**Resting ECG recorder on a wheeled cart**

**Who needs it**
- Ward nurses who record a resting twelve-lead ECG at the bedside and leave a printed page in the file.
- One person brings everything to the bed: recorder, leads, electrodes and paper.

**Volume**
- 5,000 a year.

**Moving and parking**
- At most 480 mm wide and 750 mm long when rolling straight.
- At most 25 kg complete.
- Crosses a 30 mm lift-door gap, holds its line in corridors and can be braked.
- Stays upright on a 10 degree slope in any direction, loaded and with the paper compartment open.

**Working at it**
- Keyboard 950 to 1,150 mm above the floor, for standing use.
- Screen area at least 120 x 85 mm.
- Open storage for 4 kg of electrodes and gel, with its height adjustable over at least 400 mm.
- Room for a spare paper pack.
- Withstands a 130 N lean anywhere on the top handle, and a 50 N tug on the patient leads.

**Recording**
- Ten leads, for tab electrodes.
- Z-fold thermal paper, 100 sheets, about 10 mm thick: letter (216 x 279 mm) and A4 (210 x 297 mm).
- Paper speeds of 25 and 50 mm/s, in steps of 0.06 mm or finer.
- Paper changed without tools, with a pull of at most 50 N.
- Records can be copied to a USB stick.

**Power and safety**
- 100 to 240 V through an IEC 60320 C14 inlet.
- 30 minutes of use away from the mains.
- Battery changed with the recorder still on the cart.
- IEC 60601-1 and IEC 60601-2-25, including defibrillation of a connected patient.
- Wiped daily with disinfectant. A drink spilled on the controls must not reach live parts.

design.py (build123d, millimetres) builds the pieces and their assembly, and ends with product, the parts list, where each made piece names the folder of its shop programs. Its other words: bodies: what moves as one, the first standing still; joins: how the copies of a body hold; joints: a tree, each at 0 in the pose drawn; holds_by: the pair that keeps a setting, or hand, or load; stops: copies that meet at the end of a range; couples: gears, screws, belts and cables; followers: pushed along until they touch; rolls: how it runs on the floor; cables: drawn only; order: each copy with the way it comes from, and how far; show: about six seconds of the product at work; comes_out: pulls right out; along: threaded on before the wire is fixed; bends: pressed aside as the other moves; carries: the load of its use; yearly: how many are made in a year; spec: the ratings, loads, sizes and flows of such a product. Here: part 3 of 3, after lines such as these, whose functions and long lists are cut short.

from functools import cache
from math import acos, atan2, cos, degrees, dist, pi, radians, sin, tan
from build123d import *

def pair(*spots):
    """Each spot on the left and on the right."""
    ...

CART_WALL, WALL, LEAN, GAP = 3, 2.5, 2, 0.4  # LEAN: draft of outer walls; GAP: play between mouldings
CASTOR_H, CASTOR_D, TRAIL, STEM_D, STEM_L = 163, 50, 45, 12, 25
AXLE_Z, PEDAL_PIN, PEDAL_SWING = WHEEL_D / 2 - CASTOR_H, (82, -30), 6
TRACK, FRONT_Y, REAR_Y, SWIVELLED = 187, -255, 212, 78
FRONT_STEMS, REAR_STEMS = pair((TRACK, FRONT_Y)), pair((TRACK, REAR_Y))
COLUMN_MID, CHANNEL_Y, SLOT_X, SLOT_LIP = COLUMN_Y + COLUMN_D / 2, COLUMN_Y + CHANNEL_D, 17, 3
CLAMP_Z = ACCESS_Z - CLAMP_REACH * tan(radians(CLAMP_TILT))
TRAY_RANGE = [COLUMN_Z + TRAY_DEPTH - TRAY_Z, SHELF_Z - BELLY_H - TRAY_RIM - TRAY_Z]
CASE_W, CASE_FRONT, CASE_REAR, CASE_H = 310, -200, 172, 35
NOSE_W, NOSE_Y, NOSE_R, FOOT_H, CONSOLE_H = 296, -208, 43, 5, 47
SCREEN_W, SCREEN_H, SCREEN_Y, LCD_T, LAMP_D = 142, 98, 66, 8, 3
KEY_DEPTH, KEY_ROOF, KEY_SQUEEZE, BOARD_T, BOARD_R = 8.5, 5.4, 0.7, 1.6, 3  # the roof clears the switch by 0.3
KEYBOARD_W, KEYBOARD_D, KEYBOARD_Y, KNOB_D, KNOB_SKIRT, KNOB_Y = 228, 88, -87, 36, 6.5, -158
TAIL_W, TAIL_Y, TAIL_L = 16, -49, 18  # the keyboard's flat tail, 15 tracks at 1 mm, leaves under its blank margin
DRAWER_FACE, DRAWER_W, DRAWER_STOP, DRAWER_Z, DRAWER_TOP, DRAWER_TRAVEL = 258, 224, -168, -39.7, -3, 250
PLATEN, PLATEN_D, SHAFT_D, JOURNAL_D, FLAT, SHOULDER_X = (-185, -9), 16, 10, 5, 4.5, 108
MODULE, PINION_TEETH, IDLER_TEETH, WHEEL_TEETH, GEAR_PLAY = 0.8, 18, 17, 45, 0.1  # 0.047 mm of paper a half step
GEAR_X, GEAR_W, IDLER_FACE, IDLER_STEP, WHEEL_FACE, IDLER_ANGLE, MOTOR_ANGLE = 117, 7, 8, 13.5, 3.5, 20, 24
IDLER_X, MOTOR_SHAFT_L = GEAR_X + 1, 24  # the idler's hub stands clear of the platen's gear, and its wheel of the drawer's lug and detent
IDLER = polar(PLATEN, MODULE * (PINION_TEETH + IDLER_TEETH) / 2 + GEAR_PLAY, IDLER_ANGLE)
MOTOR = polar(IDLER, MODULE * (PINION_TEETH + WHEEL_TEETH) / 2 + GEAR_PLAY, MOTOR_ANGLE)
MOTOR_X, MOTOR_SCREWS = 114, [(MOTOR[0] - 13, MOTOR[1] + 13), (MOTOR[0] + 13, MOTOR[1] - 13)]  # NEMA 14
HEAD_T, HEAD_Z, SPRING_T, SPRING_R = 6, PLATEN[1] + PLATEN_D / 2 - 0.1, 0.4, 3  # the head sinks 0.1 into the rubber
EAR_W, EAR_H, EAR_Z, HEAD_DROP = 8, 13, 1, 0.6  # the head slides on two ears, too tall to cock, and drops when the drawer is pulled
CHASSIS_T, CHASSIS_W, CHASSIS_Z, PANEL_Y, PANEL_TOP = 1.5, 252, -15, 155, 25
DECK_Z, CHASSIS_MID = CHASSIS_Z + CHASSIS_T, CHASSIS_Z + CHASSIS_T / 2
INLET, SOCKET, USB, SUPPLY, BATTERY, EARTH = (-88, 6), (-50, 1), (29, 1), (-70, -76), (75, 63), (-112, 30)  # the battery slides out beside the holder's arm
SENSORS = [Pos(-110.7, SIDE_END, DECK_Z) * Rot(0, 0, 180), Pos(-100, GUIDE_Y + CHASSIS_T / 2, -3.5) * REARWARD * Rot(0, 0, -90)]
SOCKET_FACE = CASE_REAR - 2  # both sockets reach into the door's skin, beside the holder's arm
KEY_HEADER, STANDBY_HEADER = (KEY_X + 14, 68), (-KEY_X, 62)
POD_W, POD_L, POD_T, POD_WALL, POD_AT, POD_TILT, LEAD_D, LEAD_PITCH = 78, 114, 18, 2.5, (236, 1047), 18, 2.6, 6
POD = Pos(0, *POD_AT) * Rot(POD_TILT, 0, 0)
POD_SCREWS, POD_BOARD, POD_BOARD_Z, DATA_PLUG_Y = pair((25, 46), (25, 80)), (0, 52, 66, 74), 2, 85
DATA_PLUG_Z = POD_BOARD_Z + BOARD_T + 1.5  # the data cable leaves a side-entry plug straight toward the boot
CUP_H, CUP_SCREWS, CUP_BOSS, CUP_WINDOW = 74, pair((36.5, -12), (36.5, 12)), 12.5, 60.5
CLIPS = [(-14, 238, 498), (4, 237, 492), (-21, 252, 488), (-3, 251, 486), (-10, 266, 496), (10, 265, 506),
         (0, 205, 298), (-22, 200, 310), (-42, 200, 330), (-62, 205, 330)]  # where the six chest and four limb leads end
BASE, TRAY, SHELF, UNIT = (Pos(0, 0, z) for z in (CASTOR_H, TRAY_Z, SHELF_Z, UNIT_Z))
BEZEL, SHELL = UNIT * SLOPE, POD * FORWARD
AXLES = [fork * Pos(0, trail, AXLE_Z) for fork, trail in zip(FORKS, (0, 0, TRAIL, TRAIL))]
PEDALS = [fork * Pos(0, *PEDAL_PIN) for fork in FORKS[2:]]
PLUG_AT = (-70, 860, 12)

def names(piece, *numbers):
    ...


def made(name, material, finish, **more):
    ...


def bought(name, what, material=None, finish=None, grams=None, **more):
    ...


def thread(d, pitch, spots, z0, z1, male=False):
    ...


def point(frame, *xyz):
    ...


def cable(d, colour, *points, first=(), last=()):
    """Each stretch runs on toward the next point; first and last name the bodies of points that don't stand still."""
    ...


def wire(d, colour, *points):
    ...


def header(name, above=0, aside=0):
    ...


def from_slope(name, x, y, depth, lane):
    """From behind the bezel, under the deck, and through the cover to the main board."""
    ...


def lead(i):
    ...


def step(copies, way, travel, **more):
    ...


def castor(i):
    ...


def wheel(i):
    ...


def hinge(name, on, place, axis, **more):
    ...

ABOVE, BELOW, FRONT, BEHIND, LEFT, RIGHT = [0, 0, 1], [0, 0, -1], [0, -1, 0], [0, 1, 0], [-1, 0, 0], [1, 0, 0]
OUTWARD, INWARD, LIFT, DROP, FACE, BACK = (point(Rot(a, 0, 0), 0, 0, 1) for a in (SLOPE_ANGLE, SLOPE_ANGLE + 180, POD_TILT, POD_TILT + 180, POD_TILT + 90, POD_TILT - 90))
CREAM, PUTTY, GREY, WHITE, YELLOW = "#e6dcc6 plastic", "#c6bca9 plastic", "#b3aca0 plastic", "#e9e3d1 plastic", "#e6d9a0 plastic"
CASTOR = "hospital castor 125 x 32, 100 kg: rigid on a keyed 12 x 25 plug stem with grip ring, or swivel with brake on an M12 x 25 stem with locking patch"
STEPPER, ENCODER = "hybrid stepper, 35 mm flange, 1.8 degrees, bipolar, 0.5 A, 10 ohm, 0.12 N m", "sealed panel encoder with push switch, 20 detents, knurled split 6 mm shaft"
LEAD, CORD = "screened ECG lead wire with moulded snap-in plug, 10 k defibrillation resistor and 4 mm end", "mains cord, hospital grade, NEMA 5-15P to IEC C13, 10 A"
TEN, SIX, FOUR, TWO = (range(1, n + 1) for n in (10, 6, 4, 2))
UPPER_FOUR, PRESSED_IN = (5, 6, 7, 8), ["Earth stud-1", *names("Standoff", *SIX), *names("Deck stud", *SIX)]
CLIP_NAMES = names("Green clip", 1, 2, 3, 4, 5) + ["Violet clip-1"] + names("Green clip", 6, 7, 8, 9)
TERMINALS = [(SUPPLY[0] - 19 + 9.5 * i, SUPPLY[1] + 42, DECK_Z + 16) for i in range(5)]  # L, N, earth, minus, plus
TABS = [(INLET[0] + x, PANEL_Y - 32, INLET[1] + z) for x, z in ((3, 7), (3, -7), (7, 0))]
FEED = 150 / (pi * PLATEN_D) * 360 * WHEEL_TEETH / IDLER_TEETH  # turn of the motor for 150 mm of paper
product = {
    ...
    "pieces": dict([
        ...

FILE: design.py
        made("Pinion", "acetal (POM)", "white plastic"), made("Idler", "PA6", "white plastic"), made("Idler stud", "cold-heading steel C10C", "zinc steel", set=True),
        *[made(n, "FR4", "green") for n in ("Main board", "Key board", "Standby board", "Module board")],
        bought("Rigid castor stem", CASTOR, "steel", "black plastic", 90),
        bought("Swivel castor stem", CASTOR, "steel", "black plastic", 90, threads=thread(STEM_D, 1.75, [(0, 0)], 0, STEM_L, True)),
        *[bought(f"{n} castor fork", CASTOR, "PA6-GF30", "#7c7d78 plastic", 160) for n in ("Rigid", "Swivel")],
        bought("Brake pedal", CASTOR, "PA6-GF30", "#4a4a48 plastic", 25), bought("Castor axle", CASTOR, "steel", "#d9b81c plastic", 25),
        bought("Wheel hub", CASTOR, "PP", "#33312e plastic", 120), bought("Wheel rim", CASTOR, "PP", "#85817c plastic", 60), bought("Tyre", CASTOR, "rubber", "#26211d rubber", 130),
        bought("Column bolt", "ISO7380 M8x20"), bought("Clamp screw", "ISO7380 M6x12", finish="blackened steel"), bought("Mounting screw", "ISO7045 M5x12"),
        *[bought(f"{n} screw", "TAPPING 4.2x13") for n in ("Tray", "Handle", "Holder", "Chassis", "Case")], bought("Plate screw", "TAPPING 4.2x16"),

        *[bought(f"{n} screw", "TAPPING 2.9x9.5") for n in ("Console", "Back")], *[bought(f"{n} screw", "TAPPING 2.9x8") for n in ("Key board", "Spring")], bought("Module screw", "TAPPING 2.9x13"),
        *[bought(f"{n} screw", "ISO7045 M3x6") for n in ("Main board", "Motor", "Door")],
        bought("Slot nut", "T-slot nut for profile, slot 6, M6, with sprung ball", "mild steel", "zinc steel", 6, threads=thread(6, 1, [(0, 0)], 0.9, -5)),
        bought("Insert", "INSERT M5x8"), bought("Foot", "FOOT 16x5"), bought("Standoff", "STANDOFF M3x8"), bought("Clinch nut", "CLINCH M3"), bought("E-clip", "DIN6799 3.2"),
        bought("Deck stud", "STUD M3x8"), bought("Deck nut", "ISO4032 M3"), bought("Earth stud", "STUD M4x10"), bought("Earth nut", "ISO4032 M4"), bought("Earth terminal", "ring lug M4, insulated, 1.5 mm2", "copper", "tin"),
        *[bought(f"{n} washer", f"spring lock washer M{d}, DIN 127 B, {size}", "zinc steel", "zinc steel", grams)
          for n, d, size, grams in (("Motor", 3, "3.1 x 6.2 x 0.8", 0.1), ("Deck", 3, "3.1 x 6.2 x 0.8", 0.1), ("Earth", 4, "4.1 x 7.6 x 0.9", 0.2), ("Column", 8, "8.1 x 14.8 x 2", 1.8))],
        bought("Clamp washer", "large or penny washer ISO7093 M6, 18 x 1.6, zinc steel", "mild steel", "zinc steel", 2.8),
        bought("Clamp sleeve", "steel spacer sleeve 6.4 x 12 x 3", "mild steel", "zinc steel", 1.9), bought("Push-on ring", "toothed push-on retaining ring for a 5 mm shaft", "spring steel", "blackened steel", 0.2),
        bought("Platen bush", "flanged plain bush 5 x 7 x 8, flange 11, plastic", "PA6", "grey plastic", 0.2),
        bought("Motor", STEPPER, "steel", "black paint", 166, threads=thread(3, 0.5, pair((13, 13), (13, -13)), 0, -4.5)), bought("Motor shaft", STEPPER, "stainless steel 303", "ground steel", 4),
        bought("Encoder", ENCODER, "zinc steel", "zinc steel", 4.5, threads=thread(7, 0.75, [(0, 0)], 0.5, 5, True)), bought("Encoder shaft", ENCODER, "aluminium", "aluminium", 1),
        bought("Encoder nut", "thin panel nut M7x0.75, hexagon 10, 2 thick, brass", "brass", "brass", 1, threads=thread(7, 0.75, [(0, 0)], 0, 2)),
        bought("Print head", "thermal print head 216 mm, 200 dpi, 24 V 48 W, with thermistor, on a heat sink with locating ears", "aluminium", "aluminium", 70),
        *[bought(f"{n} sensor", f"reflective photo sensor, 3.3 V, focused at {mm} mm, with screw lug and three leads", "PC", "black plastic", 1) for n, mm in (("Drawer", 1), ("Paper", 10))],
        bought("Mains supply", "enclosed medical power supply 100-240 V to 18 V 60 W, 99 x 82 x 30, with terminal cover", "aluminium", "aluminium", 230),
        bought("Mains inlet", "fused mains inlet IEC 60320 C14, 10 A, snap-in for a 1.5 mm panel", "PA6", "black plastic", 17),
        bought("Battery", "sealed lead-acid battery 12 V 2.9 Ah, 178 x 60 x 35", "ABS", "black plastic", 1050),
        bought("LCD", "TFT display module, window 142 x 98, 640 x 480, 5 V 4 W, with controller", "glass", "#6d706a plastic", 220),
        bought("Light pipe", "press-fit light pipe 3 x 7, flat head, with crush ribs", "PC", "#8f9484 plastic", 0.1),
        bought("Keyboard", "sealed membrane keyboard, 53 keys, self-adhesive, with a flat tail of 15 tracks at 1 mm", "PET", YELLOW, 20),
        bought("Paper pack", "Z-fold thermal chart paper, 100 sheets", "paper", "white paper", 400, prop=True),
        bought("Cable boot", "patient data cable with moulded boot and RJ12 plug", "TPU", "#a9a291 rubber", 8),
        bought("Lead socket", "touch-proof socket strip for ten screened ECG leads, snap-in, 6 mm pitch, for a board's edge", "PBT-GF30", "grey plastic", 9),
        bought("Lead sleeve", LEAD, "TPU", "#a9a291 rubber", 0.3), bought("Lead end", LEAD, "TPU", "#b5ab8e plastic", 2),
        *[bought(f"{n} clip", f"alligator clip for ECG tab electrodes, 4 mm socket, {n.lower()}", "PP", f"{colour} plastic", 5) for n, colour in (("Green", "#0d4a38"), ("Violet", "#35203a"))],
        bought("Cord socket", CORD, "PVC", "#b5ab8e plastic", 25), bought("Mains plug", CORD, "PVC", "#b5ab8e plastic", 30),
    ]),
    "bodies": {"frame": ["Base-1"], **{f"wheel {i}": wheel(i) for i in FOUR},
               **{f"swivel {n}": [f"Swivel castor fork-{n}", f"Castor axle-{n + 2}"] for n in TWO}, **{f"brake {n}": [f"Brake pedal-{n}"] for n in TWO},
               "tray": ["Tray top-1", "Tray bottom-1", *names("Tray screw", *FOUR), *[f"{n}-{i}" for n in ("Slot nut", "Clamp sleeve", "Clamp washer", "Clamp screw") for i in TWO]],
               "drawer": ["Drawer-1", "Paper pack-1", "Paper stop-1", *names("Platen bush", *TWO)], "platen": ["Platen shaft-1", "Platen rubber-1", "Pinion-2", "E-clip-2"],
               "head": ["Print head-1"], "idler": ["Idler-1"], "motor": ["Motor shaft-1", "Pinion-1", "Push-on ring-1"], "knob": ["Encoder shaft-1", "Knob-1"],
               "module": ["Module front-1", "Module back-1", "Module board-1", "Lead socket-1", "Cable boot-1", *names("Lead sleeve", *TEN), *names("Module screw", *FOUR)],
               **{f"lead {n}": [f"Lead end-{n}", CLIP_NAMES[n - 1]] for n in TEN}},
    # Of the pressed pairs, the inserts are melted in, the rigid castors hold by their grip rings, and cord socket and clips are plugged and held by their contact springs
    "joins": [*[[n, "Housing-1", "glue"] for n in [*names("Foot", *FOUR), "Stop pin-1"]], *[[n, "Housing-1", "press"] for n in names("Insert", *TWO)],
              *[[n, "Chassis-1", "press"] for n in [*PRESSED_IN, "Deck stud-7", *names("Clinch nut", *TWO)]], ["Idler stud-1", "Chassis-1", "stake"], ["Mains inlet-1", "Chassis-1", "snap"],
              *[[n, "Motor shaft-1", "press"] for n in ("Pinion-1", "Push-on ring-1")], ["Pinion-2", "Platen shaft-1", "press"],
              ["Platen rubber-1", "Platen shaft-1", "overmould"], ["Knob-1", "Encoder shaft-1", "press"],
              *[[n, "Drawer-1", "snap"] for n in names("Platen bush", *TWO)], ["Paper pack-1", "Drawer-1", "rests"], ["Cord socket-1", "Mains inlet-1", "press"],
              *[[n, "Console-1", "press"] for n in names("Light pipe", *TWO)], *[[n, "Base-1", "press"] for n in names("Rigid castor stem", *TWO)],
              ["Paper stop-1", "Drawer-1", "rests"], ["Pull tab-1", "Battery-1", "glue"],
              ["Lead socket-1", "Module board-1", "solder"], *[[n, "Lead socket-1", "snap"] for n in names("Lead sleeve", *TEN)],
              *[[n, "Console-1", "glue"] for n in ("Overlay-1", "Keyboard-1", "LCD-1")],
              *[[CLIP_NAMES[n - 1], f"Lead end-{n}", "press"] for n in TEN]],
    # A brake is held by the catch inside its castor; the tray by the two screws that clamp its sleeves to the column
    "joints": [*[hinge(f"swivel {n}", "frame", point(BASE, *REAR_STEMS[n - 1], 0), ABOVE) for n in TWO],
               *[hinge(f"wheel {i}", f"swivel {i - 2}" if i > 2 else "frame", list(axle.position), list(axle.x_axis.direction)) for i, axle in zip(FOUR, AXLES)],
               *[hinge(f"brake {n}", f"swivel {n}", list(pedal.position), list(-pedal.x_axis.direction), range=[0, PEDAL_SWING],
                       holds_by=[f"Brake pedal-{n}", f"Swivel castor fork-{n}"]) for n, pedal in zip(TWO, PEDALS)],
               {"name": "tray", "type": "slide", "on": "frame", "moves": "tray", "at": point(TRAY, 0, CHANNEL_Y, CLAMP_Z), "axis": ABOVE, "range": TRAY_RANGE,
                "holds_by": ["Clamp sleeve-1", "Column-1"]},
               {"name": "drawer", "type": "slide", "on": "frame", "moves": "drawer", "at": point(UNIT, 0, DRAWER_STOP, DRAWER_Z), "axis": FRONT, "range": [0, DRAWER_TRAVEL],
                "holds_by": ["Detent spring-2", "Drawer-1"]},
               {"name": "head", "type": "slide", "on": "frame", "moves": "head", "at": point(UNIT, 0, PLATEN[0], HEAD_Z), "axis": BELOW, "range": [0, HEAD_DROP]},
               hinge("platen", "drawer", point(UNIT, GEAR_X, *PLATEN), RIGHT), hinge("idler", "frame", point(UNIT, IDLER_X, *IDLER), RIGHT),
               hinge("motor", "frame", point(UNIT, MOTOR_X, *MOTOR), RIGHT), hinge("knob", "frame", point(UNIT, 0, KNOB_Y, CASE_H), ABOVE),
               {"name": "module", "type": "slide", "on": "frame", "moves": "module", "at": point(POD, 0, 0, 0), "axis": LIFT, "range": [0, CUP_H + 5], "comes_out": True},
               *[{**hinge(f"lead {n}", "frame", list(CLIPS[n - 1]), ABOVE, slack=True), "type": "ball"} for n in TEN]],  # each clip hangs from the module by its lead
    "stops": [{"joint": "tray", "at": TRAY_RANGE[0], "between": ["Tray bottom-1", "Base-1"]}, {"joint": "tray", "at": TRAY_RANGE[1], "between": ["Tray top-1", "Shelf bottom-1"]},
              {"joint": "drawer", "at": 0, "between": ["Platen bush-2", "Chassis-1"]}, {"joint": "drawer", "at": DRAWER_TRAVEL, "between": ["Drawer-1", "Stop pin-1"]}, {"joint": "head", "at": HEAD_DROP, "between": ["Print head-1", "Chassis-1"]},
              {"joint": "module", "at": 0, "between": ["Lead socket-1", "Holder cup-1"]}],
    # The platen's gear leaves the idler when the drawer is pulled, and meets it again at the stop
    "couples": [{"follows": "idler", "drive": "motor", "ratio": -PINION_TEETH / WHEEL_TEETH, "between": ["Idler-1", "Pinion-1"]},
                {"follows": "platen", "drive": "idler", "ratio": -IDLER_TEETH / PINION_TEETH, "between": ["Pinion-2", "Idler-1"]}],
    "followers": [{"joint": "head", "between": ["Print head-1", "Platen rubber-1"], "toward": 1}],
    "bends": [["Head spring-1", "Print head-1"], *[[n, "Drawer-1"] for n in names("Detent spring", *TWO)]],
    "rolls": {"along": FRONT, "wheels": [[f"wheel {i}", f"Tyre-{i}"] for i in FOUR]},
    "cables": [
        *[lead(i) for i in range(10)],
        cable(4.5, "#a9a291", point(POD, 0, -23, POD_L + 46), point(POD, -3, -36, POD_L + 50), (-12, 148, 1175), (-24, 165, 1100), (-62, 188, 1030),
              (-68, 213, 925), (-68, 214, 720), (-68, 220, 440), (-58, 202, 405), (-48, 184, 440), (-52, 194, 720), (-55, 208, 925), (-52, 212, 975),
              point(UNIT, SOCKET[0], 202, SOCKET[1] - 6), point(UNIT, SOCKET[0], SOCKET_FACE + 12, SOCKET[1]), point(UNIT, SOCKET[0], SOCKET_FACE - 3, SOCKET[1]), first=["module"] * 2),
        cable(3, "grey", *[point(SHELL, 0, y, z) for y, z in ((DATA_PLUG_Y, DATA_PLUG_Z), (DATA_PLUG_Y + 7, DATA_PLUG_Z - 0.5), (POD_L - 12, 0.7), (POD_L - 5, 0))], first=["module"] * 4),
        cable(7, "#b5ab8e", point(UNIT, INLET[0] + 5, PANEL_Y + 41, INLET[1]), point(UNIT, INLET[0], 235, INLET[1] - 4), (-95, 275, 930), (-105, 270, 600), (-105, 290, 120),
              (-118, 400, 5), (-100, 490, 4), (-35, 600, 4), (-60, 740, 6), (PLUG_AT[0], PLUG_AT[1] - 36, PLUG_AT[2])),
        *[wire(2.2, colour, tab, (tab[0] - 6 * i, 100, tab[2] + 4), (end[0], 0, 16), (*end[:2], 10), end) for i, (colour, tab, end) in enumerate(zip(("brown", "blue"), TABS, TERMINALS))],
        wire(2.2, "green", TABS[2], (-76, 105, 4), (-106, 68, -6), (EARTH[0], EARTH[1] + 17, DECK_Z + 2.2)),
        wire(2.2, "green", (EARTH[0], EARTH[1] - 17, DECK_Z + 3), (-104, -4, -6), (TERMINALS[2][0], -22, 8), TERMINALS[2]),
        *[wire(2, colour, end, (end[0], -28, 10), header("supply", 16, x), header("supply", 0, x)) for colour, end, x in (("black", TERMINALS[3], -2), ("red", TERMINALS[4], 2))],
        *[wire(2, colour, (BATTERY[0] + 9 * x, -34, DECK_Z + 12), (BATTERY[0] + 6 * x, -75, -8), (45, -122 - x, -8), (-x, -112, -8), (-14 - x, -50, -4), (-18 + x, -24, 12),
               header("battery", 14, x), header("battery", 0, x)) for colour, x in (("black", -2), ("red", 2))],  # long enough to draw the battery out
        *[wire(2.5, colour, (MOTOR_X - 28 + x, MOTOR[0] + 17.5, MOTOR[1]), (70 + x, -105, 6), (15 + x, -45, 8), header("motor", 14, x), header("motor", 0, x)) for colour, x in (("blue", -2), ("yellow", 2))],
        wire(3, "grey", (-90, PLATEN[0] + 9, HEAD_Z + 4), (-89, -169, 8), (-80, -156, 14), (-20, -140, 16), (20, -60, 20), (31, 20, 18), header("head", 12), header("head")),
        wire(2, "grey", (0, KNOB_Y + 6, CASE_H - 12), (-8, -135, 22), (-26, -60, 21), (-52, 90, 16), header("knob", 12), header("knob")),
        wire(2, "grey", (0, TAIL_Y, CONSOLE_H - TAIL_L), (2, TAIL_Y + 8, 22), (14, 60, 20), (20, 88, 2), header("keyboard")),
        wire(2, "grey", point(SENSORS[1], 0, 0, 7), (-99, -151, 0), (-92, -140, 16), (-40, -128, 22), (-20, -60, 19), (-6, 110, 17), header("paper", 12), header("paper")),
        wire(2, "grey", point(SENSORS[0], 0, 0, 7), (-105, 112, 20), (-60, 104, 24), (-10, 116, 20), header("drawer", 12), header("drawer")),
        from_slope("display", 20, 40, WALL + LCD_T, 20), from_slope("keys", *KEY_HEADER, KEY_DEPTH + BOARD_T, 26), from_slope("standby", *STANDBY_HEADER, KEY_DEPTH + BOARD_T, -18),
    ],
    "order": [
        {"put": ["Base-1"]}, *[step(castor(i), BELOW, 40) for i in FOUR],
        step(["Column-1"], ABOVE, 20), *[step(names(n, *FOUR), BELOW, 110) for n in ("Column washer", "Column bolt")],
        # The slot nuts hang loose on their screws, and slide down the column's grooves with the tray
        {"group": "tray", "steps": [{"put": ["Tray top-1"]}, *[{"put": names(n, *TWO), "path": [[0, -20, 0], [0, 0, -50]]} for n in ("Clamp sleeve", "Clamp washer", "Clamp screw")],
                                    {"put": names("Slot nut", *TWO), "path": [[0, 10, 0], [0, 0, 50]]}, step(["Tray bottom-1"], BELOW, 30), step(names("Tray screw", *FOUR), BELOW, 55)]},
        step(["@tray"], ABOVE, 390),
        step(["Shelf bottom-1"], ABOVE, 60), step(["Shelf plate-1"], ABOVE, 40), *[step(names(n, *UPPER_FOUR), ABOVE, 30) for n in ("Column washer", "Column bolt")],
        step(["Shelf top-1"], ABOVE, 40), step(names("Plate screw", *FOUR) + names("Handle screw", *FOUR), BELOW, 65),
        step(["Holder arm-1"], ABOVE, 20), step(names("Holder screw", *FOUR), ABOVE, 20), step(["Holder cup-1"], LIFT, 20), step(names("Holder screw", *UPPER_FOUR), DROP, 20),
        {"group": "chassis", "steps": [
            {"put": ["Chassis-1"]}, step(["Idler stud-1"], RIGHT, 10), step(PRESSED_IN, BELOW, 15), step(["Deck stud-7", *names("Clinch nut", *TWO)], FRONT, 15), step(["Mains inlet-1"], BEHIND, 40),
            {"put": ["Motor-1", "Motor shaft-1"], "path": [[-25, 0, 0], [0, 0, 45]]}, *[step(names(n, *TWO), RIGHT, 20) for n in ("Motor washer", "Motor screw")],
            step(["Idler-1"], RIGHT, 25), step(["E-clip-1"], FRONT, 25), step(["Pinion-1"], RIGHT, 20), step(["Push-on ring-1"], RIGHT, 20),
            *[{"put": [n], "path": [[0, 10, 0], [0, 0, 45]]} for n in ("Paper sensor-1", "Deck washer-7", "Deck nut-7")],
            step(["Print head-1", "Mains supply-1", "Drawer sensor-1"], ABOVE, 45), step(["Head spring-1"], ABOVE, 45), *[step(names(n, *SIX), ABOVE, 45) for n in ("Deck washer", "Deck nut")],
            *[step([n], ABOVE, 45) for n in (*names("Earth terminal", *TWO), "Earth washer-1", "Earth nut-1", "Main board-1")], step(names("Main board screw", *SIX), ABOVE, 45)]},
        {"group": "console", "steps": [
            {"put": ["Console-1"]}, step(["LCD-1", *names("Key", 1, 2, 3, 4, 5), *names("Large key", *TWO)], INWARD, 30), step(["Key board-1", "Standby board-1"], INWARD, 30),
            step(names("Key board screw", 1, 2, 3, 4, 5, 6), INWARD, 30), step(["Display back-1"], INWARD, 30), step(names("Back screw", *FOUR), INWARD, 20), step(["Overlay-1"], OUTWARD, 20),
            step(names("Light pipe", *TWO), OUTWARD, 20), step(["Keyboard-1"], ABOVE, 25)]},
        {"group": "top", "steps": [
            {"put": ["Cover-1"]}, step(["Encoder-1", "Encoder shaft-1"], BELOW, 50), step(["Encoder nut-1"], ABOVE, 20), step(["@console"], ABOVE, 60),
            step(names("Console screw", *FOUR), BELOW, 50), step(["Knob-1"], ABOVE, 20)]},
        {"group": "roller", "steps": [{"put": ["Platen shaft-1"]}, step(["Platen rubber-1"], LEFT, 240), step(["Platen bush-1"], LEFT, 15), step(["Platen bush-2"], RIGHT, 25),
                                      step(["Pinion-2"], RIGHT, 15), step(["E-clip-2"], FRONT, 25)]},
        {"group": "drawer", "steps": [{"put": ["Drawer-1"]}, step(["@roller"], ABOVE, 25), step(["Paper stop-1", "Paper pack-1"], ABOVE, 45)]},
        {"group": "battery", "steps": [{"put": ["Battery-1"]}, step(["Pull tab-1"], ABOVE, 40)]},
        {"group": "recorder", "steps": [
            {"put": ["Housing-1"]}, step(names("Foot", *FOUR) + names("Insert", *TWO), BELOW, 20), step(names("Detent spring", *TWO), ABOVE, 60), step(names("Spring screw", *FOUR), ABOVE, 70),
            step(["@chassis"], ABOVE, 60), step(names("Chassis screw", *FOUR), ABOVE, 60),
            step(["@top"], ABOVE, 60), step(names("Case screw", *FOUR), BELOW, 85), step(["@battery"], BEHIND, 215), step(["Rear door-1"], BEHIND, 30), step(names("Door screw", *TWO), BEHIND, 30),
            step(["@drawer"], FRONT, 350), step(["Stop pin-1"], BELOW, 20)]},
        {"put": ["@recorder"], "path": [[0, 0, 10], [0, -420, 0]]}, step(names("Mounting screw", *TWO), BELOW, 105),
        {"group": "front end", "steps": [{"put": ["Module board-1"]}, step(["Lead socket-1"], FACE, 15)]},

        {"group": "module", "steps": [{"put": ["Module front-1"]}, step(["@front end"], BACK, 25), step(["Cable boot-1"], BACK, 25),
                                      step(["Module back-1"], BACK, 25), step(names("Module screw", *FOUR), BACK, 35), step(names("Lead sleeve", *TEN), DROP, 20)]},

        # Lead ends and mains plug come with their cables
        step(["@module"], LIFT, 95), step(names("Lead end", *TEN), BEHIND, 20), {"put": CLIP_NAMES, "path": [[0, 0, -15], [0, 60, 0]]},
        step(["Cord socket-1"], BEHIND, 40), step(["Mains plug-1"], ABOVE, 30),
    ],
    "show": [{"move": {"swivel 1": -SWIVELLED}, "seconds": 0.4}, {"move": {"roll": 200}, "seconds": 1}, {"move": {"brake 1": PEDAL_SWING, "brake 2": PEDAL_SWING}, "seconds": 0.4},
             {"move": {"drawer": 180}, "seconds": 1.2}, {"move": {"drawer": 0}, "seconds": 1}, {"light": True, "move": {"knob": 180}, "seconds": 0.8},
             {"move": {"motor": FEED}, "seconds": 2, "steady": True}],
    "carries": [{"on": ["Tray top-1"], "newtons": 50}, {"on": ["Shelf top-1"], "newtons": 150}],
    "spec": {"volts": 120, "watts": 60},
}
